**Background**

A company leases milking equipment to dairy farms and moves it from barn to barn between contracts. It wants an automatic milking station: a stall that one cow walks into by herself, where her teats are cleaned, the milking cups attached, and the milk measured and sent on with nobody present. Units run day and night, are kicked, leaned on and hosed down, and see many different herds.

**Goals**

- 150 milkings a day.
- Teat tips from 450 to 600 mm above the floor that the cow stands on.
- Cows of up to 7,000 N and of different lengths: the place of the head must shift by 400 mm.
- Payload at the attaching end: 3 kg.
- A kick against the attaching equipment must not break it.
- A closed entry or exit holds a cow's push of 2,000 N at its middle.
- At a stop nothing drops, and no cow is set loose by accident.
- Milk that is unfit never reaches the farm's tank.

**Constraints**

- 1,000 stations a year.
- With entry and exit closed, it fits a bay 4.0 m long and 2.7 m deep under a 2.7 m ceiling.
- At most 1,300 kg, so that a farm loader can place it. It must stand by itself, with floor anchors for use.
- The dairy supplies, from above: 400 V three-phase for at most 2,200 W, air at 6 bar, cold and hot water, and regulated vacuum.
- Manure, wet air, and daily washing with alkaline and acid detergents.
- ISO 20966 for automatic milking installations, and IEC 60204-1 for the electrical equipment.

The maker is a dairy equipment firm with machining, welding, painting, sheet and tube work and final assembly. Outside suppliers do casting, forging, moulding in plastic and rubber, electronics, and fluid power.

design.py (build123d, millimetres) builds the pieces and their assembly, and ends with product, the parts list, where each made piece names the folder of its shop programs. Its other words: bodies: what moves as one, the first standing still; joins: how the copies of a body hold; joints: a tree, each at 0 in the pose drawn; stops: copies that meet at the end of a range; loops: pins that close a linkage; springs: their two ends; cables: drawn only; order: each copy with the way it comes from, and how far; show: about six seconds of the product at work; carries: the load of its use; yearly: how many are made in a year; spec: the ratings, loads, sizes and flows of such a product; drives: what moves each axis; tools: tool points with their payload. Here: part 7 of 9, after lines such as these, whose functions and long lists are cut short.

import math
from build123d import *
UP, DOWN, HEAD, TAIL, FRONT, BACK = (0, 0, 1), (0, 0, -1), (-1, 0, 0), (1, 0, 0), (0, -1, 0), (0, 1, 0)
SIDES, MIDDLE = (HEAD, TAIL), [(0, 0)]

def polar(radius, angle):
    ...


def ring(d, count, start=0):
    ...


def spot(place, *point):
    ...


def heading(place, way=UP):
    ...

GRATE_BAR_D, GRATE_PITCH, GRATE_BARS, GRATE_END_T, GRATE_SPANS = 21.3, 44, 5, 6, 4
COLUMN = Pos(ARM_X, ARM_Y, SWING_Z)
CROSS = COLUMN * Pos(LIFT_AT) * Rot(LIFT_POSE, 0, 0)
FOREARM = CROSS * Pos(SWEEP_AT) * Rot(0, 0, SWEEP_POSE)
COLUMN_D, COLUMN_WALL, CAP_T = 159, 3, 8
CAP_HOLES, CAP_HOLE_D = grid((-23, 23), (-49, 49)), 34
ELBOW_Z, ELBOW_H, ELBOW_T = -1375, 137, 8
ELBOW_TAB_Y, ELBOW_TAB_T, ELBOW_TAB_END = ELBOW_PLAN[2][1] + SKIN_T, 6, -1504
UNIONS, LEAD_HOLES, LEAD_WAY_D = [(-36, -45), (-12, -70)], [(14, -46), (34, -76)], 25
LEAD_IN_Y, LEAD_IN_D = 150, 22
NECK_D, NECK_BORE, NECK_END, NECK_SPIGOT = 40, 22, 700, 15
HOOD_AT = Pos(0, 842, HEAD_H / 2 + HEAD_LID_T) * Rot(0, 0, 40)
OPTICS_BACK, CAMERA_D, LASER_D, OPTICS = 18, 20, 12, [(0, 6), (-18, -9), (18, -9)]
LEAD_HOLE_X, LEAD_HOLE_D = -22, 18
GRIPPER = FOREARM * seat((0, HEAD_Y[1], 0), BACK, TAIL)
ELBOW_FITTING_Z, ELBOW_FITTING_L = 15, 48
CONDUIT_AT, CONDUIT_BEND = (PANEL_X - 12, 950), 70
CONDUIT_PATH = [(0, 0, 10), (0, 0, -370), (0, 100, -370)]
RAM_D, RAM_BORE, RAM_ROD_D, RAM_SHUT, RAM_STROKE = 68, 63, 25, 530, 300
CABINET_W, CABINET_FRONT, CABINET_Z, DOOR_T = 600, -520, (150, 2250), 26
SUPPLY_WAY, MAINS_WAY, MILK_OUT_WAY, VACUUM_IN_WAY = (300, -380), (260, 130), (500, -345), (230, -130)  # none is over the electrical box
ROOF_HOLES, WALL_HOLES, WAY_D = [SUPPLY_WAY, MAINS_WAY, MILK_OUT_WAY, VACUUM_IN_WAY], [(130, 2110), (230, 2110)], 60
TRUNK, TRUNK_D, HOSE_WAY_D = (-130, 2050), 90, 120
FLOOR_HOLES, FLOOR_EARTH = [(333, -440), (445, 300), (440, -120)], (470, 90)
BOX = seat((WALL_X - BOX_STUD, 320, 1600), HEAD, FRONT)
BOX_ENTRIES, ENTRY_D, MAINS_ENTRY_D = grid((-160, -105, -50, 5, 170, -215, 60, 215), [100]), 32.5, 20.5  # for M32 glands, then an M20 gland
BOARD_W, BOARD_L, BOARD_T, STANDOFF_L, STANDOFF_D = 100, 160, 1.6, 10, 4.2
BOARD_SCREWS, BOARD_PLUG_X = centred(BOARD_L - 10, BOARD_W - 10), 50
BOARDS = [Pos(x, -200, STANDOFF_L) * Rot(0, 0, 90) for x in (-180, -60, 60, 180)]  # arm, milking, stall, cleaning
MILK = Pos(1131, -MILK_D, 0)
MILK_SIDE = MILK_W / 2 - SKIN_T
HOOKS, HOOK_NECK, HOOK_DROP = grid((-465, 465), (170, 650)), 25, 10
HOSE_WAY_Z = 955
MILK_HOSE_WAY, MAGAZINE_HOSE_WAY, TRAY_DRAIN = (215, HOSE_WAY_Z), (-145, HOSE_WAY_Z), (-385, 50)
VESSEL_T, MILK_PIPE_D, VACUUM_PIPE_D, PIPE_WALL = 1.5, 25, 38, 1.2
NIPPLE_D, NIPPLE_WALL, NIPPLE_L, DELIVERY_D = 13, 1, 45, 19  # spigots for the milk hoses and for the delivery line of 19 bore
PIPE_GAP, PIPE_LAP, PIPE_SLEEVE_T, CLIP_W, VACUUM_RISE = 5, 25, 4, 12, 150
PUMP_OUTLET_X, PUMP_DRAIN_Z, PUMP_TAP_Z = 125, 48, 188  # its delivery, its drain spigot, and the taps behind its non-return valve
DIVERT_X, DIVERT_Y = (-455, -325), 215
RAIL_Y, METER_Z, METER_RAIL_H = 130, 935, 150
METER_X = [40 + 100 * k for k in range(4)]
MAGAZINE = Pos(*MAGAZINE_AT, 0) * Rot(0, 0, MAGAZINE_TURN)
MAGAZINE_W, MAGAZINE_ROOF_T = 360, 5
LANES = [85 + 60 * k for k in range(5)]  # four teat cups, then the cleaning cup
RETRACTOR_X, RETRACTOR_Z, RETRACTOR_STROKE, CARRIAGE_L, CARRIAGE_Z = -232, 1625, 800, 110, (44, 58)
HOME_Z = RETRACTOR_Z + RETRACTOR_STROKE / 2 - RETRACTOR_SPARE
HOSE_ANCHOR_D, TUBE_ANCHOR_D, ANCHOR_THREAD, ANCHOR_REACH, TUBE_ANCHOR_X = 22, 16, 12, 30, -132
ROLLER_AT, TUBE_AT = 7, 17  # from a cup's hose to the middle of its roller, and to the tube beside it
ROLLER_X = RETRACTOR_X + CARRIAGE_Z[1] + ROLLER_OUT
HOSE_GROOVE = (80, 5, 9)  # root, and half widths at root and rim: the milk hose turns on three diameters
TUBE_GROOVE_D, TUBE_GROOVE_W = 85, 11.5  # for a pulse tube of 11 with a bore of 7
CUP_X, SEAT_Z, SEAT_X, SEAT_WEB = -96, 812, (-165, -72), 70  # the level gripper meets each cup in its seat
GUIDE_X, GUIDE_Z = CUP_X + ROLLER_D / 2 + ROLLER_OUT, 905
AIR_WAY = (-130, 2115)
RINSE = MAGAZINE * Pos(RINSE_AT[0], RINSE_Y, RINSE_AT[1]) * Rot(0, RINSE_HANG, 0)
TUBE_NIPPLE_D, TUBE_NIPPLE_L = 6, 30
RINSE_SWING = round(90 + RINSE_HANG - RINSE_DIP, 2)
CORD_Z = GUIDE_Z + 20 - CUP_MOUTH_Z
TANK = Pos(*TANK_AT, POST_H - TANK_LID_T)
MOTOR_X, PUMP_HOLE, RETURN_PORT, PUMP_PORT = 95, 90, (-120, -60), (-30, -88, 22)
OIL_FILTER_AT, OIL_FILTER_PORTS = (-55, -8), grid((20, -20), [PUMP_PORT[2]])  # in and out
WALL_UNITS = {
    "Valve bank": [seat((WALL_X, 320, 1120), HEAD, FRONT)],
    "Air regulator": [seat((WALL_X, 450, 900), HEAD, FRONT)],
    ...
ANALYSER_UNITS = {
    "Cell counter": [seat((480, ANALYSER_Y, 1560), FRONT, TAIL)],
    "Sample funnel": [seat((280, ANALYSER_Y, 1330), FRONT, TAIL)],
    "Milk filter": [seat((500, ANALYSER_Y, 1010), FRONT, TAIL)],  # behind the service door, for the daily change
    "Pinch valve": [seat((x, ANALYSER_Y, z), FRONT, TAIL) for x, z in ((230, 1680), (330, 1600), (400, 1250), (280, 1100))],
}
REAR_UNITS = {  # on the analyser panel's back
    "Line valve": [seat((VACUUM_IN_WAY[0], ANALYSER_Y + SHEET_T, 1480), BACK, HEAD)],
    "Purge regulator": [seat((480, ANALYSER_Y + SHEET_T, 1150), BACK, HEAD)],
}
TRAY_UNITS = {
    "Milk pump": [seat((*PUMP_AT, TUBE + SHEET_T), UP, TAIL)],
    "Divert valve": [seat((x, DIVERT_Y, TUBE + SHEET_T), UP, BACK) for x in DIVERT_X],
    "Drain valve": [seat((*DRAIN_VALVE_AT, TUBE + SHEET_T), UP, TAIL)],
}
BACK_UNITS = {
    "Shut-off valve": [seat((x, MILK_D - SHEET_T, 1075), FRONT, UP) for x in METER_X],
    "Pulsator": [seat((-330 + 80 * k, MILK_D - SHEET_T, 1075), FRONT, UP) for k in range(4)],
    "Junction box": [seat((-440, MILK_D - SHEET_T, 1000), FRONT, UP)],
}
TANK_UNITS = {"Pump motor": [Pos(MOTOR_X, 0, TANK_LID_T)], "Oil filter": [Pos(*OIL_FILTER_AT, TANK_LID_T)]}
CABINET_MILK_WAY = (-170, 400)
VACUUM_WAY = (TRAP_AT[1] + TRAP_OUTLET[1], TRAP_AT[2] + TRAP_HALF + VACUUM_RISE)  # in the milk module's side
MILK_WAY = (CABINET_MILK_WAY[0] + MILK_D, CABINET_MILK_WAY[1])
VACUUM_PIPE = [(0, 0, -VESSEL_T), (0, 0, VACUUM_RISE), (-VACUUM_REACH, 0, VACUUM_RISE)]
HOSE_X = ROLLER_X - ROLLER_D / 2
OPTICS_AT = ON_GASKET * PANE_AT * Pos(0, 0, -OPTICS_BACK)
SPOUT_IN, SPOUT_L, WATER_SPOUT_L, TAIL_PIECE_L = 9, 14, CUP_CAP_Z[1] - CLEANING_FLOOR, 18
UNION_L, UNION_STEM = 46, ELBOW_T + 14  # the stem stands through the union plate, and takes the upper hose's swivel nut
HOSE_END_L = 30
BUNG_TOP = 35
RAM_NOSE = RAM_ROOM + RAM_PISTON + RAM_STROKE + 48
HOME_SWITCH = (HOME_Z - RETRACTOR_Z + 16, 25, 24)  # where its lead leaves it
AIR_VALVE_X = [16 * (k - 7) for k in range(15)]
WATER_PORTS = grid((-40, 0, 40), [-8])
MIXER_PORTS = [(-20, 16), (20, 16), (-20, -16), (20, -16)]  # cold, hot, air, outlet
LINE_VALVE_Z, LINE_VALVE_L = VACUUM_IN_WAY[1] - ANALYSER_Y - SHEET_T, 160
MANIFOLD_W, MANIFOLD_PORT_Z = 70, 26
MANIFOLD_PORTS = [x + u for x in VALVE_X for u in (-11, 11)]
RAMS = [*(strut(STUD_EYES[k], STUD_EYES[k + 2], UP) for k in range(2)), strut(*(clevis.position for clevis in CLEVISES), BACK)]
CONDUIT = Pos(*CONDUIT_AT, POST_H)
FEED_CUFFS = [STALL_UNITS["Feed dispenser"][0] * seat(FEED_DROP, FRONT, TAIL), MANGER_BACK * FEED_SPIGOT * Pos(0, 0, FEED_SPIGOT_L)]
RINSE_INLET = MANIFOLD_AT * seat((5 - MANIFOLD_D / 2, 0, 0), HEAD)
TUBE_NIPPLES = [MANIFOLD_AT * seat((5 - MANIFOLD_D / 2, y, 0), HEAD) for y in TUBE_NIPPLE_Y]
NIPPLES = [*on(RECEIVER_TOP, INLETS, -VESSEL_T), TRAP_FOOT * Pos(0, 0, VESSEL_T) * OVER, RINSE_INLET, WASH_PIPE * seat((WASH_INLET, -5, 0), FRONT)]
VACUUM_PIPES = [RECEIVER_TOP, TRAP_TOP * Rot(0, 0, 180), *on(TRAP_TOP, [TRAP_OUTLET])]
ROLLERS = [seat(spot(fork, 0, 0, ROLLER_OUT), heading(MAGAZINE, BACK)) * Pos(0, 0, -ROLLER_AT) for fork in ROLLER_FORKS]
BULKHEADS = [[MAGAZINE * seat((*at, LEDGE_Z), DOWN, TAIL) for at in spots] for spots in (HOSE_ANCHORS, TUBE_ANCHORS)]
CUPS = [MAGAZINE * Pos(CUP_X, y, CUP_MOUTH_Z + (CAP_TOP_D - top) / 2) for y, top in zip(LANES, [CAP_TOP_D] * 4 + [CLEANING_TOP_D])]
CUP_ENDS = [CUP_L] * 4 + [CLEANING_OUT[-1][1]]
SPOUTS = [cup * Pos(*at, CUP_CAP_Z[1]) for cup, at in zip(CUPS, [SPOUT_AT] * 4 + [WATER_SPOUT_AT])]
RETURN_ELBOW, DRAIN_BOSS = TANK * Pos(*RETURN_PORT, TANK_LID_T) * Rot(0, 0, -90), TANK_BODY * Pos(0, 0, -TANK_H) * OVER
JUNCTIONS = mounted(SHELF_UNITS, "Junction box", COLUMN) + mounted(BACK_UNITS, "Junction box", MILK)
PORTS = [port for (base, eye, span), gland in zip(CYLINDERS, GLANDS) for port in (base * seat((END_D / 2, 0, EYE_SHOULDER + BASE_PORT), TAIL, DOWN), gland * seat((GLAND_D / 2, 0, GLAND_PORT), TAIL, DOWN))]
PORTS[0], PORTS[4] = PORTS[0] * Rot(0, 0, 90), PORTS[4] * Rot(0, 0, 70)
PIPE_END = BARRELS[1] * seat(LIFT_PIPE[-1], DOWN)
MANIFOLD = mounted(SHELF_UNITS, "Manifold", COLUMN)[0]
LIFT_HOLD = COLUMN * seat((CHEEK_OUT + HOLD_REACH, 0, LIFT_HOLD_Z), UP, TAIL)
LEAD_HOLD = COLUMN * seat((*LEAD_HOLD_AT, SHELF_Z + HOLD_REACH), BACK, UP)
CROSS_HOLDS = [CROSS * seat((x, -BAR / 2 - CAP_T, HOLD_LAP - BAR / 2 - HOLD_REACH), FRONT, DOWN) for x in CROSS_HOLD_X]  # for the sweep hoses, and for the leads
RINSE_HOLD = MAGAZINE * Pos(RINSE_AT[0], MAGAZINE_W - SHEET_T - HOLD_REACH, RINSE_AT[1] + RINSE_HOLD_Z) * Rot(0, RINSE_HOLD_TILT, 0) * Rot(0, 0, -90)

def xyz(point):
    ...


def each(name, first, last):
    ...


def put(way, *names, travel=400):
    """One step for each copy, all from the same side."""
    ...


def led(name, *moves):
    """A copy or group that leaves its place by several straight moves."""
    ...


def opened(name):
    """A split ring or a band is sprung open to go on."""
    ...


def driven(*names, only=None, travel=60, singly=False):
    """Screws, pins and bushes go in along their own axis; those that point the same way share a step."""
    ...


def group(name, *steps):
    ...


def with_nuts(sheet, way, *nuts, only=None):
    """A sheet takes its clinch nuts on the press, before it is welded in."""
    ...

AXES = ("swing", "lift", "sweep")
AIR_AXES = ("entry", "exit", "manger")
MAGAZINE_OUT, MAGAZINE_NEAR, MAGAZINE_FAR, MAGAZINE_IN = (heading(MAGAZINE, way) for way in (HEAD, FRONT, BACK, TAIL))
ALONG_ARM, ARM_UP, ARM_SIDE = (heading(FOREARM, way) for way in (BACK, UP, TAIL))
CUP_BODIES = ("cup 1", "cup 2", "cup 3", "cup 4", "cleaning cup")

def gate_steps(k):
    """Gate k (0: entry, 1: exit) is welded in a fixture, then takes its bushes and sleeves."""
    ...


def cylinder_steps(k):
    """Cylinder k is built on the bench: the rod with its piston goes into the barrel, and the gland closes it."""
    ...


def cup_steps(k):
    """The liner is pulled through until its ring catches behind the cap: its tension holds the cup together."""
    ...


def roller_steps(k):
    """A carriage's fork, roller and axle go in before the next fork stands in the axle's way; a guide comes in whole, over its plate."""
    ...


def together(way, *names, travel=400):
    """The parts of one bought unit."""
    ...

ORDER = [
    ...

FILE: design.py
    *put(UP, "Ram stud-1", "Ram stud-2", "Top beam-1", "Head top cross-1", "Tail top cross-1", *each("Centre top cross", 1, 2), "Head slant-2", "Tail slant-2", "Manger beam-1", *each("Arm beam", 1, 2), "Magazine beam-1", *each("Outrigger", 1, 2)),
    *driven("Beam sleeve", travel=100),
    *put(TAIL, *each("Hinge plate", 1, 4), *each("Hinge gusset", 1, 2), *each("Exit stop", 1, 2), "Manger stop-1", "Rear rail-1", "Rear plate-1", "Manure chute-1", "Rear hood-1", "Tail guard-1", "Screen wing-1"),
    *put(HEAD, *each("Hinge plate", 5, 8), *each("Hinge gusset", 3, 4), *each("Entry stop", 1, 2)), *put(UP, "Hood top-1", travel=100), *put(BACK, *each("Fence bracket", 1, 2)),
    *put(DOWN, *each("Hinge plate", 9, 13), "Hinge plate-17", travel=200), *led("Tank lid-1", (0, 0, -60), (0, -560, 0), (2000, 0, 0)), *led("Air conduit-1", (0, 0, -25), (0, 400, 0)),
    *with_nuts("Cabinet wall", HEAD, "Wall nut"), *put(HEAD, *each("Box stud", 1, 4)),
    *group("cabinet floor", put(UP, "Cabinet floor-1"), driven("Catch nut", travel=10), driven("Door nut", only=(1, 2, 3), travel=10), put(DOWN, *each("Cabinet leg", 1, 4))),
    *put(HEAD, "@cabinet floor"),
    *put(FRONT, "Cabinet side-1"), *put(HEAD, "Analyser panel-1"),
    *put(UP, *each("Cabinet upright", 1, 3)), *with_nuts("Cabinet roof", UP, "Door nut", only=(4, 5, 6)),
    *driven("Fascia nut", "Rump sensor nut", "Sill nut", "Stop nut", "Magazine nut", "Plate grommet", "Trunk grommet", travel=25), *driven("Wall grommet", only=(1, 2, 5, 7, 8, 9, 10), travel=25), *driven("Hose grommet", only=[1], travel=25),
    *driven("Earth screw", "Earth nut", only=[3], travel=25),
    # gates, manger and their air cylinders
    *gate_steps(0),
    *gate_steps(1),
    *group("manger ram", together(UP, "Ram-3", "Ram rod-3"), put(BACK, *each("Ram sleeve", 1, 2), travel=30)),
    *group(
        "manger",
        put(UP, "Manger pan-1"), put(FRONT, "Trough side-1", "Trough rim-1", "Manger tube-1"), put(BACK, "Trough side-2", "Trough rim-2", "Manger tube-2"), put(UP, "Knuckle-5", "Knuckle-6"),
        put(UP, "Trough lip-1", travel=100), put(FRONT, "Lip cap-1"), put(BACK, "Lip cap-2"), put(HEAD, "Manger tie-1", "Hinge plate-16", "Hinge plate-18", "Feed spigot-1"),
        driven("Tube plug"), driven("Hinge bush", only=range(9, 13)), driven("Hinge sleeve", "Long sleeve", only=[3], travel=100),
        driven("Feed cuff", only=[2]), put(heading(FEED_CUFFS[1]), "Feed clip-2", travel=60), put(HEAD, "@manger ram"), driven("Clevis bolt", "Clevis nut", only=[2]),
    ),
    *driven("Feed dispenser", travel=150), *driven("Dispenser screw", "Bumper", "Antenna", "Bumper screw", "Antenna screw", "Manger buffer"),
    *driven("Feed cuff", only=[1]), *put(DOWN, "Feed clip-1", travel=60),
    *put(FRONT, "Cow sensor-1"), *driven("Cow sensor screw", travel=15),
    *put(TAIL, "@manger", *each("Hinge shim", 5, 6), travel=300), *driven("Hinge bolt", only=(5, 6), travel=120), *driven("Hinge nut", only=[6], travel=30),
    *led("Hinge nut-5", (0, -32, 0), (150, 0, 0), (0, 100, 0), (0, 0, 400)),
    *driven("Clevis bolt", "Clevis nut", only=[1]), *driven("Rump sensor", "Rump sensor screw"),
    *put(UP, *each("Gate buffer", 1, 4), travel=60), *driven("Buffer bolt", travel=70, singly=True), *driven("Buffer nut", travel=30, singly=True),
    *put(BACK, "@entry gate", "@exit gate", travel=1000), *put(BACK, *each("Hinge shim", 1, 4), travel=60), *driven("Hinge bolt", only=range(1, 5), travel=120), *driven("Hinge nut", only=range(1, 5), travel=35),
    *[step for k in (1, 2) for step in together(UP, f"Ram-{k}", f"Ram rod-{k}", travel=60)],
    *driven("Ram washer", "Ram screw"),
    *group("grate", put(UP, "Grate end-1", "Grate bar-1"), put(DOWN, *each("Grate saddle", 1, 3)), put(UP, *each("Grate bar", 2, GRATE_BARS), "Grate end-2")),
    *put(UP, "Mat-1", "@grate", travel=150),

    # oil tank
    *group("tank", put(UP, "Tank wrap-1"), put(FRONT, "Tank end-1"), put(BACK, "Tank end-2"), put(DOWN, "Drain boss-1"), driven("Drain plug"), put(UP, *each("Tank washer", 1, 4))),
    *put(DOWN, "Tank gasket-1", travel=20), *led("@tank", (0, 0, -15), (0, -400, 0), (600, 0, 0), (0, 0, -1400), (0, -1600, 0)), *driven("Tank screw"),
    *group("oil pump", put(UP, "Pump motor-1"), put(DOWN, "Pump seal-1")),
    *put(UP, "@oil pump"), *driven("Return elbow", "Filler cap", "Oil filter", travel=400), *driven("Motor screw"),
    # tall cabinet
    *group(
        "electrical box",
        put(HEAD, "Electrical box-1"), driven("Standoff", "Cable gland", "Cable gland nut", "Mains gland", "Gland nut"), driven("Earth screw", "Earth nut", only=[1]),
        driven("Breaker", "Contactor", "Safety relay", "Power supply", "Computer", "Terminal strip", "Bus board", travel=200), driven("Switchgear screw", "Board screw"),
    ),
    *group("box lid", put(HEAD, "Box lid-1"), put(TAIL, "Box gasket-1"), driven("Switch handle", travel=20), driven("Button nut", only=[7]), driven("Earth screw", "Earth nut", only=[2])),
    *put(HEAD, "@electrical box"), *driven("Box screw"), *put(HEAD, "@box lid"), *driven("Box lid screw", travel=20),
    *put(FRONT, "Upper head cover-1"), *driven("Stop button", "Selector", only=[2]), *driven("Button nut", only=(5, 6)), *put(HEAD, "Detergent can-1", "Detergent can-3"), *put(FRONT, "Detergent can-2"),
    *driven("Valve bank", "Air regulator", "Air isolator", "Water mixer", "Dosing pump", "Water valve", "Vacuum valve", "Divert trap", travel=100, singly=True),
    *driven("Line valve", "Purge regulator", "Milk filter", "Cell counter", "Sample funnel", "Pinch valve", "Door catch", travel=100, singly=True),
    *driven("Wall screw", "Analyser screw"), *driven("Catch screw", singly=True),
    *put(BACK, "Barn panel-1"), *driven("Barn screw"),
    *group("service door", put(FRONT, "Service door-1"), put(BACK, *each("Service door end", 1, 2), "Door strike-1"), driven("Handle", only=[1]), driven("Handle screw", only=(1, 2))),
    *group("wide door", put(HEAD, "Wide door-1", "Hatch-1"), put(TAIL, *each("Wide door end", 1, 2), "Door strike-2"), driven("Hatch screw", "Hatch nut"), driven("Handle", only=(2, 3)), driven("Handle screw", only=range(3, 7))),
    *group("narrow door", put(HEAD, "Narrow door-1"), put(TAIL, *each("Narrow door end", 1, 2), "Door strike-3"), driven("Handle", only=[4]), driven("Handle screw", only=(7, 8))),
    *put(UP, *each("Door washer", 1, 3), travel=20), *put(FRONT, "@service door"), *put(HEAD, "@wide door", "@narrow door"),
    *put(HEAD, *each("Door shim", 1, 3)), *driven("Door pivot"),  # a shim on top sets each door's play
    # covers on the side beams, and the screen
    *group("upper tail cover", put(FRONT, "Upper tail cover-1"), put(TAIL, "Cover end-1")),
    *group(
        "screen box",
        put(FRONT, "Screen box-1"), put(TAIL, "Cover end-2"), put(FRONT, "Button plate-1", "Start button-1", "Selector-1", "Reset button-1", "Stop button-1"), driven("Button nut", only=range(1, 5)),
        driven("Screen grommet", only=[1]),
    ),
    *driven("Touch screen", "Screen screw"),
    *put(FRONT, "@upper tail cover", "Lower cover-1", "@screen box", "Sponge-1"), *driven("Cover screw"),
    # the milk module is built and leak-tested on a bench
    *group("receiver", put(UP, "Receiver bowl-1"), put(DOWN, "Milk pipe-1", "Receiver leg-1"), put(BACK, *each("Receiver bracket", 1, 2)), put(HEAD, "Milk sleeve-1", "Milk clip-2", "Milk clip-1", travel=70)),
    *group("trap", put(UP, "Trap bowl-1"), put(DOWN, "Nipple-5"), put(BACK, *each("Trap bracket", 1, 2))),
    *group(
        "receiver top",
        put(UP, "Receiver top-1", *each("Nipple", 1, 4), "Vacuum pipe-1"), driven("Level probe", travel=320), driven("Vacuum sensor", travel=20), driven("Spray head", only=[1], travel=80),
        put(HEAD, "Vacuum sleeve-1", *each("Vacuum clip", 1, 2), travel=70),
    ),
    *group("trap top", put(UP, "Trap top-1", *each("Vacuum pipe", 2, 3)), put(DOWN, "Float valve-1"), driven("Spray head", only=[2], travel=80)),
    *group("tray", put(UP, "Milk tray-1"), driven("Tray nut", travel=10), driven("Milk pump", "Divert valve", "Drain valve", "Tray screw", travel=400)),
    *group("milk lid", put(UP, "Milk lid-1"), put(HEAD, "Lid end-1"), put(TAIL, "Lid end-2")),
    *group(
        "milk module",
        put(BACK, "Milk back-1"), put(FRONT, "@tray", "@trap"), led("@receiver", (40, 0, 0), (0, 0, 400)), put(UP, "Receiver gasket-1", "Trap gasket-1", "@receiver top"),
        led("@trap top", (-40, 0, 0), (0, 0, 400)), opened("Receiver clamp-1"), opened("Trap clamp-1"),
        put(HEAD, "Milk head side-1"), put(TAIL, "Milk tail side-1"),
        driven("Junction box", only=[2]), *[led(f"Back screw-{k}", (0, -80, 0), (0, 0, 400)) for k in (17, 18)],
        driven("Shut-off valve", "Pulsator", travel=450), driven("Back screw", only=range(1, 17), travel=450), put(UP, "Meter rail-1"), driven("Milk meter", "Meter screw", travel=200),
        driven("Hose grommet", only=(2, 3), travel=20), driven("Wall grommet", only=(4, 6), travel=20),
        put(UP, "@milk lid", travel=200), driven("Lid pivot", travel=15), *[led(f"Lid nut-{k}", (-90 * way[0], 0, 0), (0, 0, -132), (0, -500, 0)) for k, way in enumerate(SIDES, 1)],
    ),
    *group("lower cover", put(FRONT, "Skirt-1", "Skirt band-1"), put(UP, "Middle panel-1"), put(BACK, *each("Panel hook", 1, 4))),
    *group("upper panel", put(FRONT, "Upper panel-1"), driven("Handle", only=[5]), driven("Handle screw", only=(9, 10))),
    *put(FRONT, "@milk module", travel=600), *driven("Module screw", travel=20),
    *led("@lower cover", (0, 0, HOOK_DROP + 1), (0, -400, 0)), *driven("Lower cover screw", travel=15),
    *put(FRONT, "@upper panel"), *driven("Upper panel screw", travel=15),
    # the magazine is built on a bench and hung from the top frame
    *[step for k in range(1, 5) for step in cup_steps(k)],
    *group("cleaning cup", put(UP, "Cleaning cup-1", "Cup pad-5", "Tail piece-5"), driven("Water spout", travel=60), put(DOWN, "Swirl sleeve-1", "Cup lip-1")),
    *group(
        "rinse frame",
        put(UP, "Rinse frame-1"), put(heading(RINSE, TAIL), "Rinse shield-1", "Rinse manifold-1", "Manifold wall-1", "Short manifold-1"),
        put(heading(RINSE_INLET), "Nipple-6", *each("Tube nipple", 1, 5)), put(MAGAZINE_FAR, "Drive hub-1"), driven("Rinse nozzle"), driven("Pivot bush", only=[7], travel=20),
    ),
    *group("retractor plate", put(UP, "Retractor plate-1"), driven("Retractor nut", travel=10)),
    *group("far wall", put(UP, "Far wall-1"), driven("Rinse drive nut", travel=10), put(MAGAZINE_NEAR, "Hose bracket-5")),
    *group(
        "magazine",
        put(UP, "Near wall-1"), put(MAGAZINE_NEAR, "Pivot ear-1"), put(MAGAZINE_FAR, "@retractor plate", "Seat plate-1", "Guide plate-1", "@far wall"), put(MAGAZINE_OUT, "Magazine header-1"), put(UP, "Magazine roof-1"),
        put(DOWN, *each("Cup seat", 1, 5), travel=60), driven("Seat screw", travel=20), put(MAGAZINE_IN, "Edge guard-1"), driven("Edge screw", travel=20), driven("Wall grommet", only=[3]),
        driven("Cap grommet", only=[9], travel=20),
        *[led(anchor, (0, 0, -65), MAGAZINE_OUT * 500) for name in ("Hose anchor", "Tube anchor") for anchor in each(name, 1, len(LANES))],
        *[led(nut, (0, 0, 35), MAGAZINE_IN * 500) for name in ("Hose anchor nut", "Tube anchor nut") for nut in each(name, 1, len(LANES))],
        *[together(MAGAZINE_IN, f"Retractor-{k}", f"Carriage-{k}", travel=100) for k in range(1, 6)], driven("Retractor screw"),
        *[roller_steps(k) for k in range(1, len(ROLLERS) + 1)], driven("Hose grommet", only=[4]),
        put(MAGAZINE_FAR, "Splash flap-1", "Flap strip-1", travel=60), put(MAGAZINE_NEAR, "Splash flap-2", "Flap strip-2", travel=60), driven("Flap screw", "Flap nut", travel=20),
        put(DOWN, "@rinse frame"), put(MAGAZINE_FAR, "Rinse pivot-1", travel=60), driven("Rinse pivot screw"),
        together(MAGAZINE_FAR, "Gear motor-2", "Gear shaft-2", travel=100), driven("Rinse drive screw"), driven("Hub screw", only=[2]),
    ),
    *group("valve shelf", put(UP, "Valve shelf-1"), driven("Shelf nut", travel=10)),
    *group(
        "support",
        put(UP, "Support cheek-1", "Support tie-1", "Support cheek-2"), put(DOWN, "@valve shelf", "Eye lug-1", "Eye lug-2"), put(TAIL, "Hose bracket-1"), put(UP, "Hose bracket-2"),
        driven("Pivot bush", only=(1, 2)), driven("Cap grommet", only=(5, 6), travel=20),
        driven("Junction box", only=[1]), driven("Manifold", "Shelf screw", "Oil valve", "Valve screw"),
    ),
    *put(DOWN, "@support", travel=600), *driven("Support bolt", travel=130), *put(UP, *each("Support shim", 1, 6), travel=80), *driven("Support nut", travel=30),
    *put(FRONT, "@magazine", travel=1000), *driven("Magazine bolt", travel=300, singly=True),
    *put(DOWN, *[f"@cup {k}" for k in range(1, 5)], "@cleaning cup", travel=100),
    *group("magazine door", put(MAGAZINE_OUT, "Magazine door-1"), driven("Handle", only=[6]), driven("Handle screw", only=(11, 12))),
    *put(MAGAZINE_OUT, "@magazine door"), *driven("Magazine door screw", travel=20),
    # the arm
    *[step for k in range(3) for step in cylinder_steps(k)],
    *put(DOWN, "@swing cylinder"), *driven("Eye bolt", only=[1], travel=70), *driven("Eye nut", only=[1], travel=30),
    *group(
        "column",
        put(UP, "Column-1", "Column cap-1", "Pivot bar-1"), put(BACK, "Column doubler-1", "Cylinder bracket-1"), put(UP, "Eye lug-3", "Eye lug-4"), put(DOWN, "Eye lug-5", "Eye lug-6", "Elbow plate-1", *each("Elbow cheek", 1, 2), "Elbow tab-1", "Union plate-1"),
        driven("Pivot bush", only=(3, 4)), driven("Cap grommet", "Elbow grommet", only=range(1, 5), travel=20),
        put(DOWN, "@lift cylinder"), driven("Eye bolt", only=[3], travel=70), driven("Eye nut", only=[3], travel=30),
    ),
    *put(FRONT, "@column", travel=600), *driven("Stub pin", "Pin screw", only=(1, 2)), *driven("Eye bolt", only=[2], travel=70), *driven("Eye nut", only=[2], travel=30),
    *group("forearm hub", put(UP, "Forearm hub-1"), put(ALONG_ARM, "Hub flange-1")),
    *group("forearm tube", put(ALONG_ARM, "Tube flange-1", "Forearm-1", "Neck-1"), put(ARM_UP, "Eye lug-7", "Eye lug-8"), put(-ARM_SIDE, "Eye lug-9", "Eye lug-10"), driven("Lead bush")),
    *group(
        "camera head",
        put(ARM_UP, "Head lid-1", "Optics bracket-1"), driven("Lead grommet", "Camera", "Laser"), put(ARM_UP, "Hood gasket-1", *each("Hood spacer", 1, 2), "Camera hood-1"), driven("Pane", "Hood screw"),
    ),
    *group(
        "gripper",
        put(ALONG_ARM, "Gripper bracket-1", "Gripper bridge-1"), put(-ALONG_ARM, "Wrist hub-1"), put(heading(GRIPPER, TAIL), "Gripper end-1", "Yoke-1", "Magnet-1"),
        driven("Yoke screw", "Magnet screw", "Gripper grommet", travel=20),
    ),
    *group("wrist", put(ALONG_ARM, "Wrist housing-1"), driven("Wrist bush")),
    *group(
        "forearm",
        put(UP, "Pivot bar-2"), put(heading(CROSS, DOWN), "Sweep fork-1"), put(heading(CROSS), "Sweep fork-2"), put(heading(CROSS, FRONT), *each("Hose bracket", 3, 4)),
        driven("Pivot bush", only=(5, 6), travel=20), driven("Cap grommet", only=(7, 8), travel=20),
        put(ALONG_ARM, "@forearm hub"), driven("Sweep pin", travel=100), driven("Pin screw", only=[5]), put(ALONG_ARM, "@forearm tube"), driven("Flange screw", travel=30, singly=True),
        put(heading(CROSS, HEAD), "@sweep cylinder", *each("Eye spacer", 1, 2)), driven("Fork bolt", travel=100), driven("Eye bolt", only=[5], travel=70), driven("Eye nut", only=(5, 6), travel=30),
    ),
    *group(
        "head",
        put(ALONG_ARM, "Head-1"), together(ALONG_ARM, "Gear motor-1", "Gear shaft-1"), driven("Gripper drive screw"), put(ALONG_ARM, "@wrist"), driven("Wrist screw", "Head grommet", "Lead clip", "Clip screw"),
        put(ARM_UP, "@camera head"), driven("Head screw", "Guide stud", "Hose guide", "Spray nozzle"), put(ALONG_ARM, "@gripper"), driven("Hub screw", only=[1]), driven("Wrist keeper"),
    ),
    *led("@forearm", heading(CROSS, DOWN) * 105, (350, 0, 0), (0, -1500, 0)), *driven("Stub pin", "Pin screw", only=(3, 4)), *driven("Eye bolt", only=[4], travel=70), *driven("Eye nut", only=[4], travel=30),
    *driven("Sensor magnet", "Joint sensor", travel=40), *driven("Sensor screw"),
    *led("@head", ALONG_ARM * 90, (150, 0, 250), (0, -1500, 0)), *driven("Neck screw"), *driven("Hose union"),
    *put(FRONT, "Elbow cover-1"), *driven("Elbow screw"),
    # the fascia
    *group("service fascia", put(UP, "Service fascia-1", "Canopy head fascia-1", "Canopy front fascia-1", "Canopy tail fascia-1")),
    *group("tail fascia", put(UP, "Corner fascia-1", "Tail fascia-1"), driven("Screen grommet", only=[2], travel=20)),
    *group("barn fascia", put(UP, "Entry fascia-1", "Barn fascia-1", "Exit fascia-1")),
    *put(FRONT, "@service fascia"), *put(TAIL, "@tail fascia"), *put(BACK, "@barn fascia"), *driven("Fascia screw"), *driven("Spray head", only=[3], travel=80),
]


VISIT = [
    (1, {"entry": 60, "swing": -4, "lift": 14}),  # the cow walks in, and the arm clears the kick rail
    (1.2, {"entry": 0, "manger": 15, "swing": -31, "lift": 35, "sweep": 8, "turn": -180}),
    (0.5, {"lift": 51.1, "swing": -31.3, "sweep": 20}),
    (0.3, {"sweep": 31}),  # the gripper meets the first cup in its seat
    (0.6, {"lift": 35, "sweep": 5, "cup 1": 280, "retractor 1": 140}),
    (0.8, {"swing": -15, "lift": 20, "sweep": 10, "turn": 0}),
    (0.8, {"swing": 0, "lift": 15, "sweep": 26}),  # under the udder
    (0.8, {"lift": 0, "sweep": 0, "cup 1": 0, "retractor 1": 0}),
    (1, {"exit": 60, "manger": 0, "rinse": RINSE_SWING}),  # the cow leaves, and the cups are rinsed
]


def played(poses):
    """Each move holds the joints that it doesn't change."""
    now, moves = dict.fromkeys(AXES + AIR_AXES, 0), []
    for seconds, pose in poses:
        now = now | pose
        moves.append({"move": now, "seconds": seconds})
    return moves


# ---------------------------------------------------------------- hoses and cables: hidden runs

HOSE, LEAD, POWER, AIR, WATER, WHITE = "black rubber", "black plastic", "dark grey plastic", "#2a62c9 plastic", "#1d3f98 rubber", "white plastic"
EARTH = "#9bb22a plastic"
OIL_D, MILK_HOSE_D, PULSE_D, AIR_D, THIN_D, MILK_LINE_D, VACUUM_LINE_D = 12, 16, 11, 6, 8, DELIVERY_D + 6, VACUUM_PIPE_D + 8


def cable(d, finish, *legs):
    """A run through corners, rounded to four diameters; each leg is a body and the corners that it carries."""
    corners = [(body, Vector(point)) for body, *points in legs for point in points]
    spans = [b[1] - a[1] for a, b in zip(corners, corners[1:])]
    halves = [0, *(math.tan(math.radians(a.get_angle(b)) / 2) for a, b in zip(spans, spans[1:])), 0]
    through = [(*corners[0], spans[0])]
    for k in range(1, len(spans)):
        radius = min(4 * d, *(0.98 * spans[i].length / max(halves[i] + halves[i + 1], 0.01) for i in (k - 1, k)))
        reach, (body, point) = radius * halves[k], corners[k]
        ends = [(body, point + span.normalized() * way * reach, span) for way, span in ((-1, spans[k - 1]), (1, spans[k]))]
        through += [end for end in (ends if reach > 1 else [(body, point, spans[k])]) if (end[1] - through[-1][1]).length > d / 2 or reach <= 1]
    through.append((*corners[-1], spans[-1]))
    return {"d": d, "finish": finish, "through": [[body, xyz(point), xyz(way.normalized())] for body, point, way in through]}


def fixed(d, finish, *points):
    return cable(d, finish, ("frame", *points))


def unlaid(d, finish):
    return {"d": d, "finish": finish, "through": []}


def bowed(run, *points):
    """A run that goes on in free bows, through points that each have a body and a direction."""
    run["through"] += [[body, xyz(Vector(point)), xyz(Vector(way).normalized())] for body, point, way in points]
    return run


def spliced(run, *further):
    """Lengths of one hose or lead; from each to the next it hangs in a free bow."""
    run["through"] += [point for length in further for point in length["through"]]
    return run


def through_cross_hold(k, shift):
    """Round a bend and through the grommet of a bracket on the cross bar, which grips it at shift from its middle."""
    hold, r = CROSS_HOLDS[k] * Pos(0, 0, 3), LOOP_TOP_R[k]
    bend = hold * Pos(r, 0, 0) * Rot(0, LOOP_TOP_TURN, 0) * Pos(-r, 0, 0)
    return [("cross bar", spot(place, *shift, z), -heading(place)) for place, z in ((bend, 0), (hold, 0), (hold, -CAP_T - 5))]


def via(place, *points):
    return [spot(place, *point) for point in points]


def onto_port(body, k):
    return body, spot(PORTS[k], ELBOW_FITTING_L, 0, ELBOW_FITTING_Z), heading(PORTS[k], HEAD)


def from_manifold(k, out):
    return via(MANIFOLD, *((MANIFOLD_PORTS[k], MANIFOLD_W / 2 + 8 + y, MANIFOLD_PORT_Z) for y in (0, out)))


def from_box(start, entry, shift, z):
    """From a terminal in the electrical box, out through one of its glands, up to height z."""
    (x, depth), (u, v) = BOX_ENTRIES[entry], shift
    return via(BOX, start, (*start[:2], depth + v + 4), (x + u, 140, depth + v), (x + u, z - BOX.position.Z, depth + v))


SOCKETS = {"supply": -30, "stop": -20, "steady": -10, "sensors": 0, "valves": 10, "bus": 30}


def board_plug(k, socket):
    return tuple(spot(BOARDS[k], BOARD_PLUG_X, SOCKETS[socket], BOARD_T + 9))


def lane(i, j):
    """A place in the bundle that runs behind the fascia."""
    return TRUNK[0] + 18 * i, TRUNK[1] + 18 * j


def trunk(points, y, z, x):
    return [*points, (points[-1].X, y, z), (x, y, z)]


def box_trunk(start, entry, shift, i, j, x):
    return trunk(from_box(start, entry, shift, lane(i, j)[1]), *lane(i, j), x)


def from_valves(k, z):
    """From port k of the air valve terminal, which has two to a valve, up or down in front of the electrical box."""
    start = spot(WALL_UNITS["Valve bank"][0], AIR_VALVE_X[k // 2], 25 - 50 * (k % 2), 66)
    return [start, Vector(335 - 10 * (k % 2), start.Y, start.Z), Vector(335 - 10 * (k % 2), start.Y, z)]


def from_water(k, out, valve=0):
    return via(WALL_UNITS["Water valve"][valve], (*WATER_PORTS[k], 64), (*WATER_PORTS[k], 64 + out))


def from_socket(n, k, out):
    """From socket k of junction box n."""
    u, v = 16 * (k // 2) - 40, 20 * (k % 2) - 10
    return via(JUNCTIONS[n], (u, v, 32), (u, v, 32 + out))


def down_column(cap, end, shift=(0, 0)):
    """From the bow that takes the swing, through a grommet in the column's cap, which grips it, and down to the elbow."""
    x, y = (a + b for a, b in zip(CAP_HOLES[cap], shift))
    return via(COLUMN, (x, y, 35), (x, y, -150), (0.7 * end[0], 0.7 * end[1], ELBOW_Z - 20), (*end, ELBOW_TAB_END + 45))


def elbow_loop(x, y, depth, side):
    """The loop that takes the lift hangs under the elbow; from its foot it rises freely to a bracket on the cross bar."""
    low = ELBOW_TAB_END - depth
    return via(COLUMN, (x, y, low), (x + side, LOOP_Y, low), (x + side, LOOP_Y, low + 50))


def lift_hose(k, *end):
    """Over the valves to the bracket above the swing axis, and from there in a bow to the lift cylinder."""
    start, shift = from_manifold(2 + k, 70), (OIL_D * (k - 0.5), 0)
    turn, over = start[-1], spot(LIFT_HOLD, *shift, 55 + 14 * k)
    laid = fixed(OIL_D, HOSE, *start, (turn.X, turn.Y, over.Z), over, spot(LIFT_HOLD, *shift, -CAP_T - 2))
    return bowed(laid, ("frame", spot(LIFT_HOLD, 30 * k - 30, -35 - 10 * k, -130), (-0.55, -0.3, -1)), *end)


def to_union(k):
    """A sweep hose, from the manifold through the support's window, in a bow to the column's cap, and down to its union."""
    start, y = from_manifold(4 + k, 70), -565 - 25 * k
    laid = fixed(OIL_D, HOSE, *start, (start[-1].X, start[-1].Y, WINDOW_WAY_Z), (start[-1].X, y, WINDOW_WAY_Z), (2520, y, WINDOW_WAY_Z))
    return spliced(laid, cable(OIL_D, HOSE, ("column", *down_column(1 + 2 * k, UNIONS[k]), spot(COLUMN, *UNIONS[k], ELBOW_TAB_END - ELBOW_T + UNION_STEM))))


def from_union(k, *bow):
    """A sweep hose, from its union round the elbow's loop, and in a bow under the cross bar to its port."""
    loop = cable(OIL_D, HOSE, ("column", spot(COLUMN, *UNIONS[k], ELBOW_TAB_END - ELBOW_T - UNION_L), *elbow_loop(*UNIONS[k], 300 + 20 * k, -90)))
    along = [("sweep barrel", spot(CROSS, *point), heading(CROSS, way)) for point, way in bow]
    return bowed(loop, *through_cross_hold(0, (0, OIL_D * (k - 0.5))), *along, onto_port("sweep barrel", 4 + k))


def to_head(k, d, finish, start, *end):
    """One of the four runs from the trunk, in a bow into the column, round the elbow's loop, and in a bow under the sweep pivot into the forearm."""
    hole, u, v, side, z = ((0, 4, 0, 0, 5), (1, 4, -2.5, 5.5, -1.5), (1, -4, -2.5, -5.5, -1.5), (1, 0, 4.5, 0, -5.5))[k]
    at, shift = (LEAD_HOLES[hole][0] + u, LEAD_HOLES[hole][1] + v), ring(13, 4)[k]
    laid = fixed(d, finish, *start, *via(LEAD_HOLD, (shift[0] - 60, shift[1], 260), (*shift, 60), (*shift, -CAP_T - 2)))
    column = cable(d, finish, ("column", *down_column(0, at, shift), *elbow_loop(*at, 315 + 9 * k, 20)))
    forearm = via(FOREARM, (85 + z, LEAD_IN_Y + side, -50), (85 + z, LEAD_IN_Y + side, z), (side - 9, LEAD_IN_Y + side, z), (side - 9, 300, z), (side, 500, z), (side, NECK_END + 15, z))
    return spliced(laid, bowed(column, *through_cross_hold(1, HELD_LEADS[-k % 4])), cable(d, finish, ("forearm", *forearm, *end)))


def to_sensor(k, end, *run):
    """From the junction box through the support's window, in a bow to the column's cap, and down to the lift or the sweep sensor."""
    y = -655 + 8 * k
    laid = fixed(5, LEAD, *from_socket(0, 1 + 2 * k, 100), (2580, y, 2120), (2510, y, 2120), (2490, y - 30, WINDOW_WAY_Z + 8 * k))
    return spliced(laid, cable(5, LEAD, ("column", *down_column(2, end, (8 * k - 4, 0)), *run)))


def milk_way(u, v, x):
    """Down the tall cabinet at x, and across into the milk module, at u, v from the middle of the grommets."""
    y, z = CABINET_MILK_WAY[0] + u, CABINET_MILK_WAY[1] + v
    return [(x, y + 90, 800), (x, y, 660), (x, y, z), (CABINET_W + 130, y, z)]


def through_module(u, v, x, y, z):
    """From the cabinet along the module's front, and up to the hose way in its tail side."""
    front, low = 55 + u, MILK_WAY[1] + v
    return [*milk_way(u, v, 480 - v), *via(MILK, (-400, front, low), (x, front, low), (x, y, low), (x, y, z))]


def to_rinse(u, v, x, du, dz):
    """Through the module, out of it at du, dz from the grommet's middle, and down beside the magazine."""
    y, z = MILK_HOSE_WAY[0] + du, HOSE_WAY_Z + dz
    return [*through_module(u, v, x, y, z), spot(MILK, MILK_SIDE + 75 + dz, y, z)]


def to_rinse_hold(d, finish, start, u, v, x, du, dz, shift):
    """With the cups' hoses into the magazine, and down through the bracket over the rinse frame's pivot."""
    y, z, lane_x = MILK_HOSE_WAY[0] + du, HOSE_WAY_Z + dz, MAGAZINE_HOSE_WAY[0] + du
    inside = via(MAGAZINE, (lane_x, MAGAZINE_W + 90 - du, z), (lane_x, MAGAZINE_W - 70, z))
    return fixed(d, finish, *start, *through_module(u, v, x, y, z), spot(MILK, MILK_SIDE + 60, y, z), *inside, *via(RINSE_HOLD, (*shift, 110 + dz), (*shift, -CAP_T - 2)))


def over_roller(k, y, r):
    """Up from its anchor, over the carriage's roller, and down past the guide roller to the seat."""
    top = via(MAGAZINE, (ROLLER_X - r, y, HOME_Z + r), (ROLLER_X + r, y, HOME_Z + r))
    return (f"carriage {k + 1}", *top), ("frame", *via(MAGAZINE, (ROLLER_X + r, y, 1200), (CUP_X, y, GUIDE_Z + 60)))


def to_anchor(anchor, z):
    """Out of the milk module and through the magazine's far wall at height z, and up into an anchor."""
    x, y, _ = (MAGAZINE.inverse() * anchor).position
    aside = x - MAGAZINE_HOSE_WAY[0]
    return [spot(MILK, MILK_SIDE + 60, MILK_HOSE_WAY[0] + aside, z), *via(MAGAZINE, (x, MAGAZINE_W + 90 - aside, z), (x, y, z)), spot(anchor, 0, 0, ANCHOR_REACH)]


def hose_level(k):
    return HOSE_WAY_Z + 19 * (k - 2) - 2


def cup_hose(k, finish):
    """The braided hose that cup k hangs on."""
    anchor, r = BULKHEADS[0][k], (HOSE_GROOVE[0] + MILK_HOSE_D) / 2
    hose = cable(MILK_HOSE_D, finish, ("frame", spot(anchor, 0, 0, -ANCHOR_REACH)), *over_roller(k, LANES[k], r), ("frame", spot(CUPS[k], 0, 0, CORD_Z)))
    return bowed(hose, (CUP_BODIES[k], spot(CUPS[k], 0, 0, CUP_ENDS[k] + TAIL_PIECE_L + 1.5), DOWN))


def cup_tube(k, d, finish):
    """The tube beside it, over the same rollers and through the same seat, to the cup's spout."""
    y, r = LANES[k] + TUBE_AT, (TUBE_GROOVE_D + d) / 2
    start = [spot(BULKHEADS[1][k], 0, 0, z) for z in (-ANCHOR_REACH, -ANCHOR_REACH - 30)] + [spot(MAGAZINE, ROLLER_X - r, y, 1200)]
    return cable(d, finish, ("frame", *start), *over_roller(k, y, r), ("frame", spot(MAGAZINE, CUP_X, y, GUIDE_Z)), (CUP_BODIES[k], *via(SPOUTS[k], (0, 0, 45), (0, 0, SPOUT_L + 1.5))))


def milk_hose(k):
    """From a shut-off valve to the anchor of its cup's hose."""
    x, z = METER_X[k], hose_level(k)
    return fixed(MILK_HOSE_D, HOSE, *via(MILK, (x, 352, 1041), (x, 352, z), (x, MILK_HOSE_WAY[0] + HOSE_X - MAGAZINE_HOSE_WAY[0], z)), *to_anchor(BULKHEADS[0][k], z))


def pulse_tube(k):
    x, y, z, drop = BACK_UNITS["Pulsator"][k].position.X, 192 + 12 * k, hose_level(k), 400 + 14 * k
    down = via(MILK, (drop, y, 1094), (drop, MILK_HOSE_WAY[0] + TUBE_ANCHOR_X - MAGAZINE_HOSE_WAY[0], z))
    return fixed(PULSE_D, HOSE, *via(MILK, (x, 298, 1088), (x, y, 1094)), *down, *to_anchor(BULKHEADS[1][k], z))


def down_conduit(u, v):
    """Over the tank's lid and through the air conduit, at u, v from its middle."""
    _, run, drop = CONDUIT_PATH[-1]
    r = (CONDUIT_BEND - v) / math.cos(math.radians(15))
    bend = [(u, CONDUIT_BEND - y, drop + CONDUIT_BEND - z) for y, z in (polar(r, a) for a in (15, 45, 75))]
    return via(CONDUIT, (u + 14, -450, v - 65), (u + 14, -340, 50 - v), (u + 14, -90, 50 - v), (u, v, 50 - v), *bend, (u, run + 40, drop + v))


def to_ram(k, row, d, finish, start, along):
    """From the air valve terminal to ram k; the rows lie one above the other in the wall's grommet."""
    y, z = WALL_HOLES[1][0] + 9 * (k - 1), ram_row(row)
    way = [*start, (start[-1].X + 60, y, z)]
    if k == 2:
        way += [(670 + 8 * row, y, z), (670 + 8 * row, 420, z)]
    else:
        through = down_conduit(*polar(8, 180 * k + 67.5 - 45 * row))
        way += [(through[0].X, y, z), *through]
    return cable(d, finish, ("frame", *way), (f"{AIR_AXES[k]} ram", *via(RAMS[k][0], (95, 0, along), (RAM_D / 2, 0, along))))


def ram_row(row):
    return WALL_HOLES[1][1] + 5 - 8 * row


def ram_tube(k, row):
    """To the rod lock, the rod's side and the piston's side."""
    port, along = ((20 + 2 * k, RAM_NOSE - 22), (2 * k + 1, 375), (2 * k, 60))[row]
    return to_ram(k, row, AIR_D, WHITE, from_valves(port, ram_row(row)), along)


def ram_lead(k):
    """To the position transmitter."""
    start = via(WALL_UNITS["Valve bank"][0], (30 * (k - 1), 50, 20), (30 * (k - 1), 85, 20), (30 * (k - 1), 85, 213))
    return to_ram(k, 3, 4, LEAD, [*start, Vector(start[-1].X, start[-1].Y, ram_row(3))], 40)


def retractor_tube(k, end):
    (y, z), x, top = lane(0.4 * k - 1.6, 0.9 + 0.4 * end), AIR_WAY[0] + 7 * (2 - k), AIR_WAY[1] - 14 + 7 * end
    inside = via(MAGAZINE, (x, MAGAZINE_W + 80, top), (x, LANES[k] + ROLLER_AT, top), (RETRACTOR_X + CARRIAGE_Z[1], LANES[k] + ROLLER_AT, top))
    return fixed(AIR_D, AIR, *trunk(from_valves(6 + 2 * k + end, z), y, z, 1700), *inside)


def home_lead(retractor):
    """From the splitter in the magazine to a retractor's switch."""
    x, y, z = spot(retractor, *HOME_SWITCH)
    return fixed(3, LEAD, *via(MAGAZINE, HOME_SPLITTER, (HOME_SPLITTER[0] - 20, y, HOME_SPLITTER[2]), (x, y, HOME_SPLITTER[2]), (x, y, z)))


def to_mixer(k):
    return via(WALL_UNITS["Water mixer"][0], (*MIXER_PORTS[k], 140), (*MIXER_PORTS[k], 74))


def on_rinse(point, way):
    return "rinse frame", spot(MAGAZINE, *point), heading(MAGAZINE, way)


def onto(body, spigot, length):
    return body, spot(spigot, 0, 0, length), -heading(spigot)


def nozzle_tube(k):
    """From the splitter on the rinse frame, in a loop, to the nipple behind a teat cup's nozzle."""
    start = on_rinse(RINSE_SPLITTER, (-1, 0.1 * k, -0.2))
    return bowed(unlaid(THIN_D, WHITE), start, on_rinse((-570, 190 + 30 * k, 455), (0, 0.3 * k - 0.8, -1)), onto("rinse frame", TUBE_NIPPLES[k], TUBE_NIPPLE_L))


def down_from_box(start, entry, shift, z, x, y):
    """Out of the electrical box, over its top and down beside it."""
    out = from_box(start, entry, shift, z)
    return [*out, (x, out[-1].Y - 50, z), (x, y, z), (x, y, 1900)]


def down_wall(start, entry, k, z):
    """Lead k of the seven that a gland takes: down beside the electrical box, to height z."""
    x, y = 490 + 6 * (k % 3), 30 + 6 * (k // 3) + 18 * (entry - 6)
    top = 2020 + 5 * k + 35 * (7 - entry)
    return [*from_box(start, entry, [*ring(15, 6), (0, 0)][k], top), (x, y, top), (x, y, z)]

def to_vessel(u, v, place, z):
    """From the cabinet up the module's head side, and over to a fitting in a vessel's top."""
    y, low, end = MILK_WAY[0] + u, MILK_WAY[1] + v, spot(place, 0, 0, BUNG_TOP)
    front = y - 150
    return [*milk_way(u, v, 470 - v)[:-1], *via(MILK, (-420, y, low), (-400, front, low + 120), (-400, front, z)), (end.X - 80, MILK.position.Y + front, z), (end.X, end.Y, z), end]


def to_drain(u, v):
    """Out through the milk module's tray, to the floor."""
    return via(MILK, *((TRAY_DRAIN[0] + u, TRAY_DRAIN[1] + v, z) for z in (160, 66)))


def to_optics(k):
    """Past the gear motor and up through the lid's grommet, to the camera or a laser."""
    u, v = ((-2, 0), (2.5, -1.8), (2.5, 1.8))[k]
    return [spot(FOREARM, v - 26, 785, 14 + u), *via(FOREARM * HOOD_AT, (LEAD_HOLE_X + u, v, -16), (LEAD_HOLE_X + u, v, 18)), OPTIC_BACKS[k]]


LOOP_Y, LOOP_TOP_R, LOOP_TOP_TURN = 25, (50, 42), 65  # where the elbow's loops turn up, and how the hoses and the leads bend into their brackets
HELD_LEADS, SENSOR_WAY, WINDOW_WAY_Z = ring(16, 5, 36), (LEAD_HOLES[0][0] - 4, LEAD_HOLES[0][1]), 2135
HEAD_JOINT = spot(FOREARM, 0, NECK_END + 15, 5)  # the head's cable parts here in a moulded splitter
OPTIC_BACKS = via(FOREARM * HOOD_AT * OPTICS_AT, *((u, v, -15) for u, v in OPTICS))
FILTER, VACUUM_VALVE = ANALYSER_UNITS["Milk filter"][0], WALL_UNITS["Vacuum valve"][0]
MILK_LINE = [*milk_way(25, -28, FILTER.position.X)[:1:-1], *via(FILTER, (0, -300, 46), (0, -170, 46))]
WASH_TEE = spot(WALL_UNITS["Water valve"][0], *WATER_PORTS[1], 110)
VACUUM_TEE, FUNNEL = spot(MILK, -460, VACUUM_WAY[0], VACUUM_WAY[1] + VACUUM_LINE_D / 2), ANALYSER_UNITS["Sample funnel"][0]
PINCHES = [spot(place, 0, 0, 40) for place in ANALYSER_UNITS["Pinch valve"]]
TERMINALS, SCREEN_PORT = [(x, y, 30) for x in (190, 200, 210) for y in (0, 13, 27, 40)], (-20, 84, 66)
HOME_SPLITTER, RINSE_SPLITTER = (AIR_WAY[0], MAGAZINE_W - 25, AIR_WAY[1] + 12), (-425, 240, 590)
LINE_VALVE, PURGE, PUMP = REAR_UNITS["Line valve"][0], REAR_UNITS["Purge regulator"][0], MILK * TRAY_UNITS["Milk pump"][0]
FLOOR_WASH_TEE, CUFF_END = spot(WALL_UNITS["Water valve"][0], *WATER_PORTS[2], 90), PIPE_LAP + PIPE_GAP
OIL_FILTER_IN, OIL_FILTER_OUT = via(TANK * TANK_UNITS["Oil filter"][0], *((x, -48, z) for x, z in OIL_FILTER_PORTS))
PUMP_OUT = spot(TANK * TANK_UNITS["Pump motor"][0], *PUMP_PORT)

OIL_HOSES = [
    # pressure from the pump's flange through the filter, and return to the dip tube
    fixed(OIL_D, HOSE, PUMP_OUT, *((port.X, PUMP_OUT.Y - 55, port.Z) for port in (PUMP_OUT, OIL_FILTER_IN)), OIL_FILTER_IN),
    *[
        fixed(OIL_D, HOSE, start, (start.X, 630, start.Z), (start.X, 500, 2150), (start.X, -50 - s, 2150), (2900 + s, -50 - s, 2150), *via(MANIFOLD, (185 + s, v, 162), (185 + s, v, MANIFOLD_PORT_Z), (95, v, MANIFOLD_PORT_Z)))
        for start, v, s in zip((OIL_FILTER_OUT, spot(RETURN_ELBOW, ELBOW_FITTING_L, 0, ELBOW_FITTING_Z)), (16, -16), (0, 25))
    ],
    bowed(fixed(OIL_D, HOSE, *from_manifold(0, 95), (2654, -387, 2122), (2520, -387, 2122)), onto_port("swing barrel", 0)),
    bowed(fixed(OIL_D, HOSE, *from_manifold(1, 160), (2620, -280, 1970)), onto_port("swing barrel", 1)),
    lift_hose(0, ("lift barrel", (2548, -738, 1670), (0.25, -0.15, -1)), onto_port("lift barrel", 2)),
    lift_hose(1, ("lift barrel", (2555, -760, 1655), (0.2, -0.1, -1)), onto("lift barrel", PIPE_END, HOSE_END_L)),
    *map(to_union, range(2)),
    from_union(0, ((-130, 145, -115), (0, 0.6, 1)), ((-125, 150, -70), (0.4, -0.3, 1))), from_union(1, ((-25, 150, -125), (0.4, 1, 0.2))),
]

# The tees, check valves and clips of these hoses and the duckbill on the trap's drain are not drawn
MILK_HOSES = [
    # cup, shut-off valve, meter, receiver, pump, divert valves, filter, and on to the dairy's tank
    *[cup_hose(k, HOSE) for k in range(4)], *map(milk_hose, range(4)),
    *[fixed(MILK_HOSE_D, HOSE, *via(MILK, (x, 298, 1075), (x, RAIL_Y - 42, 1075), (x, RAIL_Y - 42, METER_Z + 85))) for x in METER_X],
    *[fixed(MILK_HOSE_D, HOSE, *via(MILK, (x, RAIL_Y - 42, METER_Z - 100), (x, RAIL_Y - 42, METER_Z - 140)), *via(nipple, (0, 0, NIPPLE_L + 40), (0, 0, NIPPLE_L))) for x, nipple in zip(METER_X, NIPPLES)],
    fixed(MILK_LINE_D, WHITE, *via(MILK, (-25, 205, 297), (-25, 205, 385), (-25, 360, 385), (-25, 360, 132), (DIVERT_X[1], 360, 132), (DIVERT_X[1], DIVERT_Y + 44, 132))),
    fixed(MILK_LINE_D, WHITE, *via(MILK, (DIVERT_X[1], DIVERT_Y - 44, 132), (DIVERT_X[1] + 22, 75, 132), (DIVERT_X[0] - 22, 75, 132), (DIVERT_X[0], DIVERT_Y - 44, 132))),
    fixed(MILK_LINE_D, WHITE, *via(MILK, (DIVERT_X[0], DIVERT_Y + 44, 132), (DIVERT_X[0], 355, 132), (-320, 355, 250), (-320, 235, 372)), *MILK_LINE),
    fixed(MILK_LINE_D, WHITE, *via(FILTER, (0, 170, 46), (0, 225, 46)), (*MILK_OUT_WAY, 1350), (*MILK_OUT_WAY, 2290)),
    *[fixed(MILK_HOSE_D, HOSE, *via(MILK, (x, DIVERT_Y - 44, 160), (x, 115, 160)), *to_drain(u, -8)) for x, u in zip(DIVERT_X, (-10, 10))],
    # the pump's lowest point drains to the floor
    fixed(MILK_HOSE_D, HOSE, spot(PUMP, PUMP_OUTLET_X, -70, PUMP_DRAIN_Z), spot(MILK * TRAY_UNITS["Drain valve"][0], 0, 40, PUMP_DRAIN_Z)),
    # vacuum from the dairy's pump and regulator, through the line valve: spiral suction hose of 38 bore to the trap and the receiver, and branches to the pulsators and, by its own valve, the wash water trap
    fixed(VACUUM_LINE_D, HOSE, spot(VACUUM_PIPES[2], *VACUUM_PIPE[-1]), (*VACUUM_IN_WAY, VACUUM_WAY[1]), (*VACUUM_IN_WAY, LINE_VALVE.position.Z - LINE_VALVE_L / 2)),
    fixed(VACUUM_LINE_D, HOSE, (*VACUUM_IN_WAY, LINE_VALVE.position.Z + LINE_VALVE_L / 2), (*VACUUM_IN_WAY, 2290)),
    *[fixed(PULSE_D, HOSE, VACUUM_TEE, VACUUM_TEE + Vector(0, 0, 70), *via(MILK * place, (-150, 0, 128), (-13, 0, 128), (-13, 0, 80))) for place in BACK_UNITS["Pulsator"]],
    *map(pulse_tube, range(4)), *[cup_tube(k, PULSE_D, HOSE) for k in range(4)],
    fixed(MILK_HOSE_D, HOSE, (380, VACUUM_IN_WAY[1], VACUUM_WAY[1] - VACUUM_LINE_D / 2), (380, VACUUM_IN_WAY[1], 700), (280, 100, 600), (280, 500, 505), *via(VACUUM_VALVE, (0, 105, 30), (0, 45, 30))),
    fixed(MILK_HOSE_D, HOSE, *via(VACUUM_VALVE, (0, -45, 30), (0, -105, 30)), (360, 440, 295), (330, 330, 610), (412, 300, 610), (412, 300, 534)),
    fixed(MILK_HOSE_D, HOSE, *via(NIPPLES[4], (0, 0, NIPPLE_L), (0, 0, NIPPLE_L + 70)), spot(MILK, -320, 80, 320), *to_drain(0, 12)),
    # the cleaning cup's water and foremilk go to the wash water trap, which is vented after each cow and drains to the floor
    cup_hose(4, WATER),
    fixed(MILK_HOSE_D, WATER, (452, 300, 570), (452, 300, 790), (380, 200, 790), (380, 0, 860), *through_module(-25, 0, 370, 178, hose_level(4)), *to_anchor(BULKHEADS[0][4], hose_level(4))),
    fixed(MILK_HOSE_D, HOSE, (452, 300, 270), (452, 300, 20)),
    # samples: the pump's tap ahead of the divert valves, funnel, cell counter, floor
    fixed(4, WHITE, *via(PUMP, *((PUMP_OUTLET_X + x, y, PUMP_TAP_Z) for x, y in ((25, 0), (50, 0), (50, -95)))), *via(MILK, (25, 110, 400), (-380, 110, 400)), *milk_way(12, 0, 465)[:0:-1], (420, -230, 750), (PINCHES[0].X, -230, 800), PINCHES[0] + Vector(0, 0, 70), *via(FUNNEL, (0, 420, 56), (0, 40, 56))),
    fixed(4, WHITE, *via(FUNNEL, (0, -110, 56), (0, -150, 56)), PINCHES[2] + Vector(0, 0, -70), PINCHES[2] + Vector(0, 0, 45), *via(ANALYSER_UNITS["Cell counter"][0], (0, -265, 48), (0, -210, 48))),
    fixed(4, WHITE, PINCHES[1] + Vector(100, 0, 0), PINCHES[1] + Vector(-35, 0, 0), spot(FUNNEL, 15, 40, 56)),
    fixed(4, WHITE, spot(FUNNEL, 0, -110, 56), PINCHES[3] + Vector(0, 0, 50), PINCHES[3] + Vector(0, 0, -300), (*FLOOR_HOLES[0], 600), (*FLOOR_HOLES[0], 110)),
]

AIR_AND_WATER = [
    # air: the isolator, the 6 bar regulator and the terminal; the last two valves have sterile air at 2 bar
    fixed(10, WHITE, (200, -380, 2500), (290, -380, 2370), (290, -380, 2150), (290, 515, 2150), (290, 515, 1205), (488, 515, 1205), (488, 515, 1140)),
    fixed(10, AIR, (488, 543, 1100), (488, 590, 1100), (488, 590, 900), (488, 485, 900)),
    fixed(10, AIR, (488, 415, 900), (488, 320, 900), (488, 320, 1000), (510, 320, 1070)),
    fixed(THIN_D, AIR, (488, 375, 900), (488, 375, 1035), (400, 375, 1035), (400, -60, 1035), *via(PURGE, (100, 0, 40), (35, 0, 40))),
    fixed(THIN_D, AIR, *via(PURGE, (-35, 0, 40), (-85, 0, 40), (-85, 0, 120)), (510, -20, 1095), (510, 194, 1095)),
    *[ram_tube(k, row) for k in range(3) for row in range(3)],
    *[retractor_tube(k, end) for k in range(len(LANES)) for end in (0, 1)],
    *[fixed(AIR_D, AIR, *from_valves(16 + 2 * k, 960), *milk_way(0, 9 * k - 38, 510)[:-1], *via(MILK, (x, DIVERT_Y - 5, MILK_WAY[1] + 9 * k - 38), (x, DIVERT_Y - 5, 312))) for k, x in enumerate(DIVERT_X)],
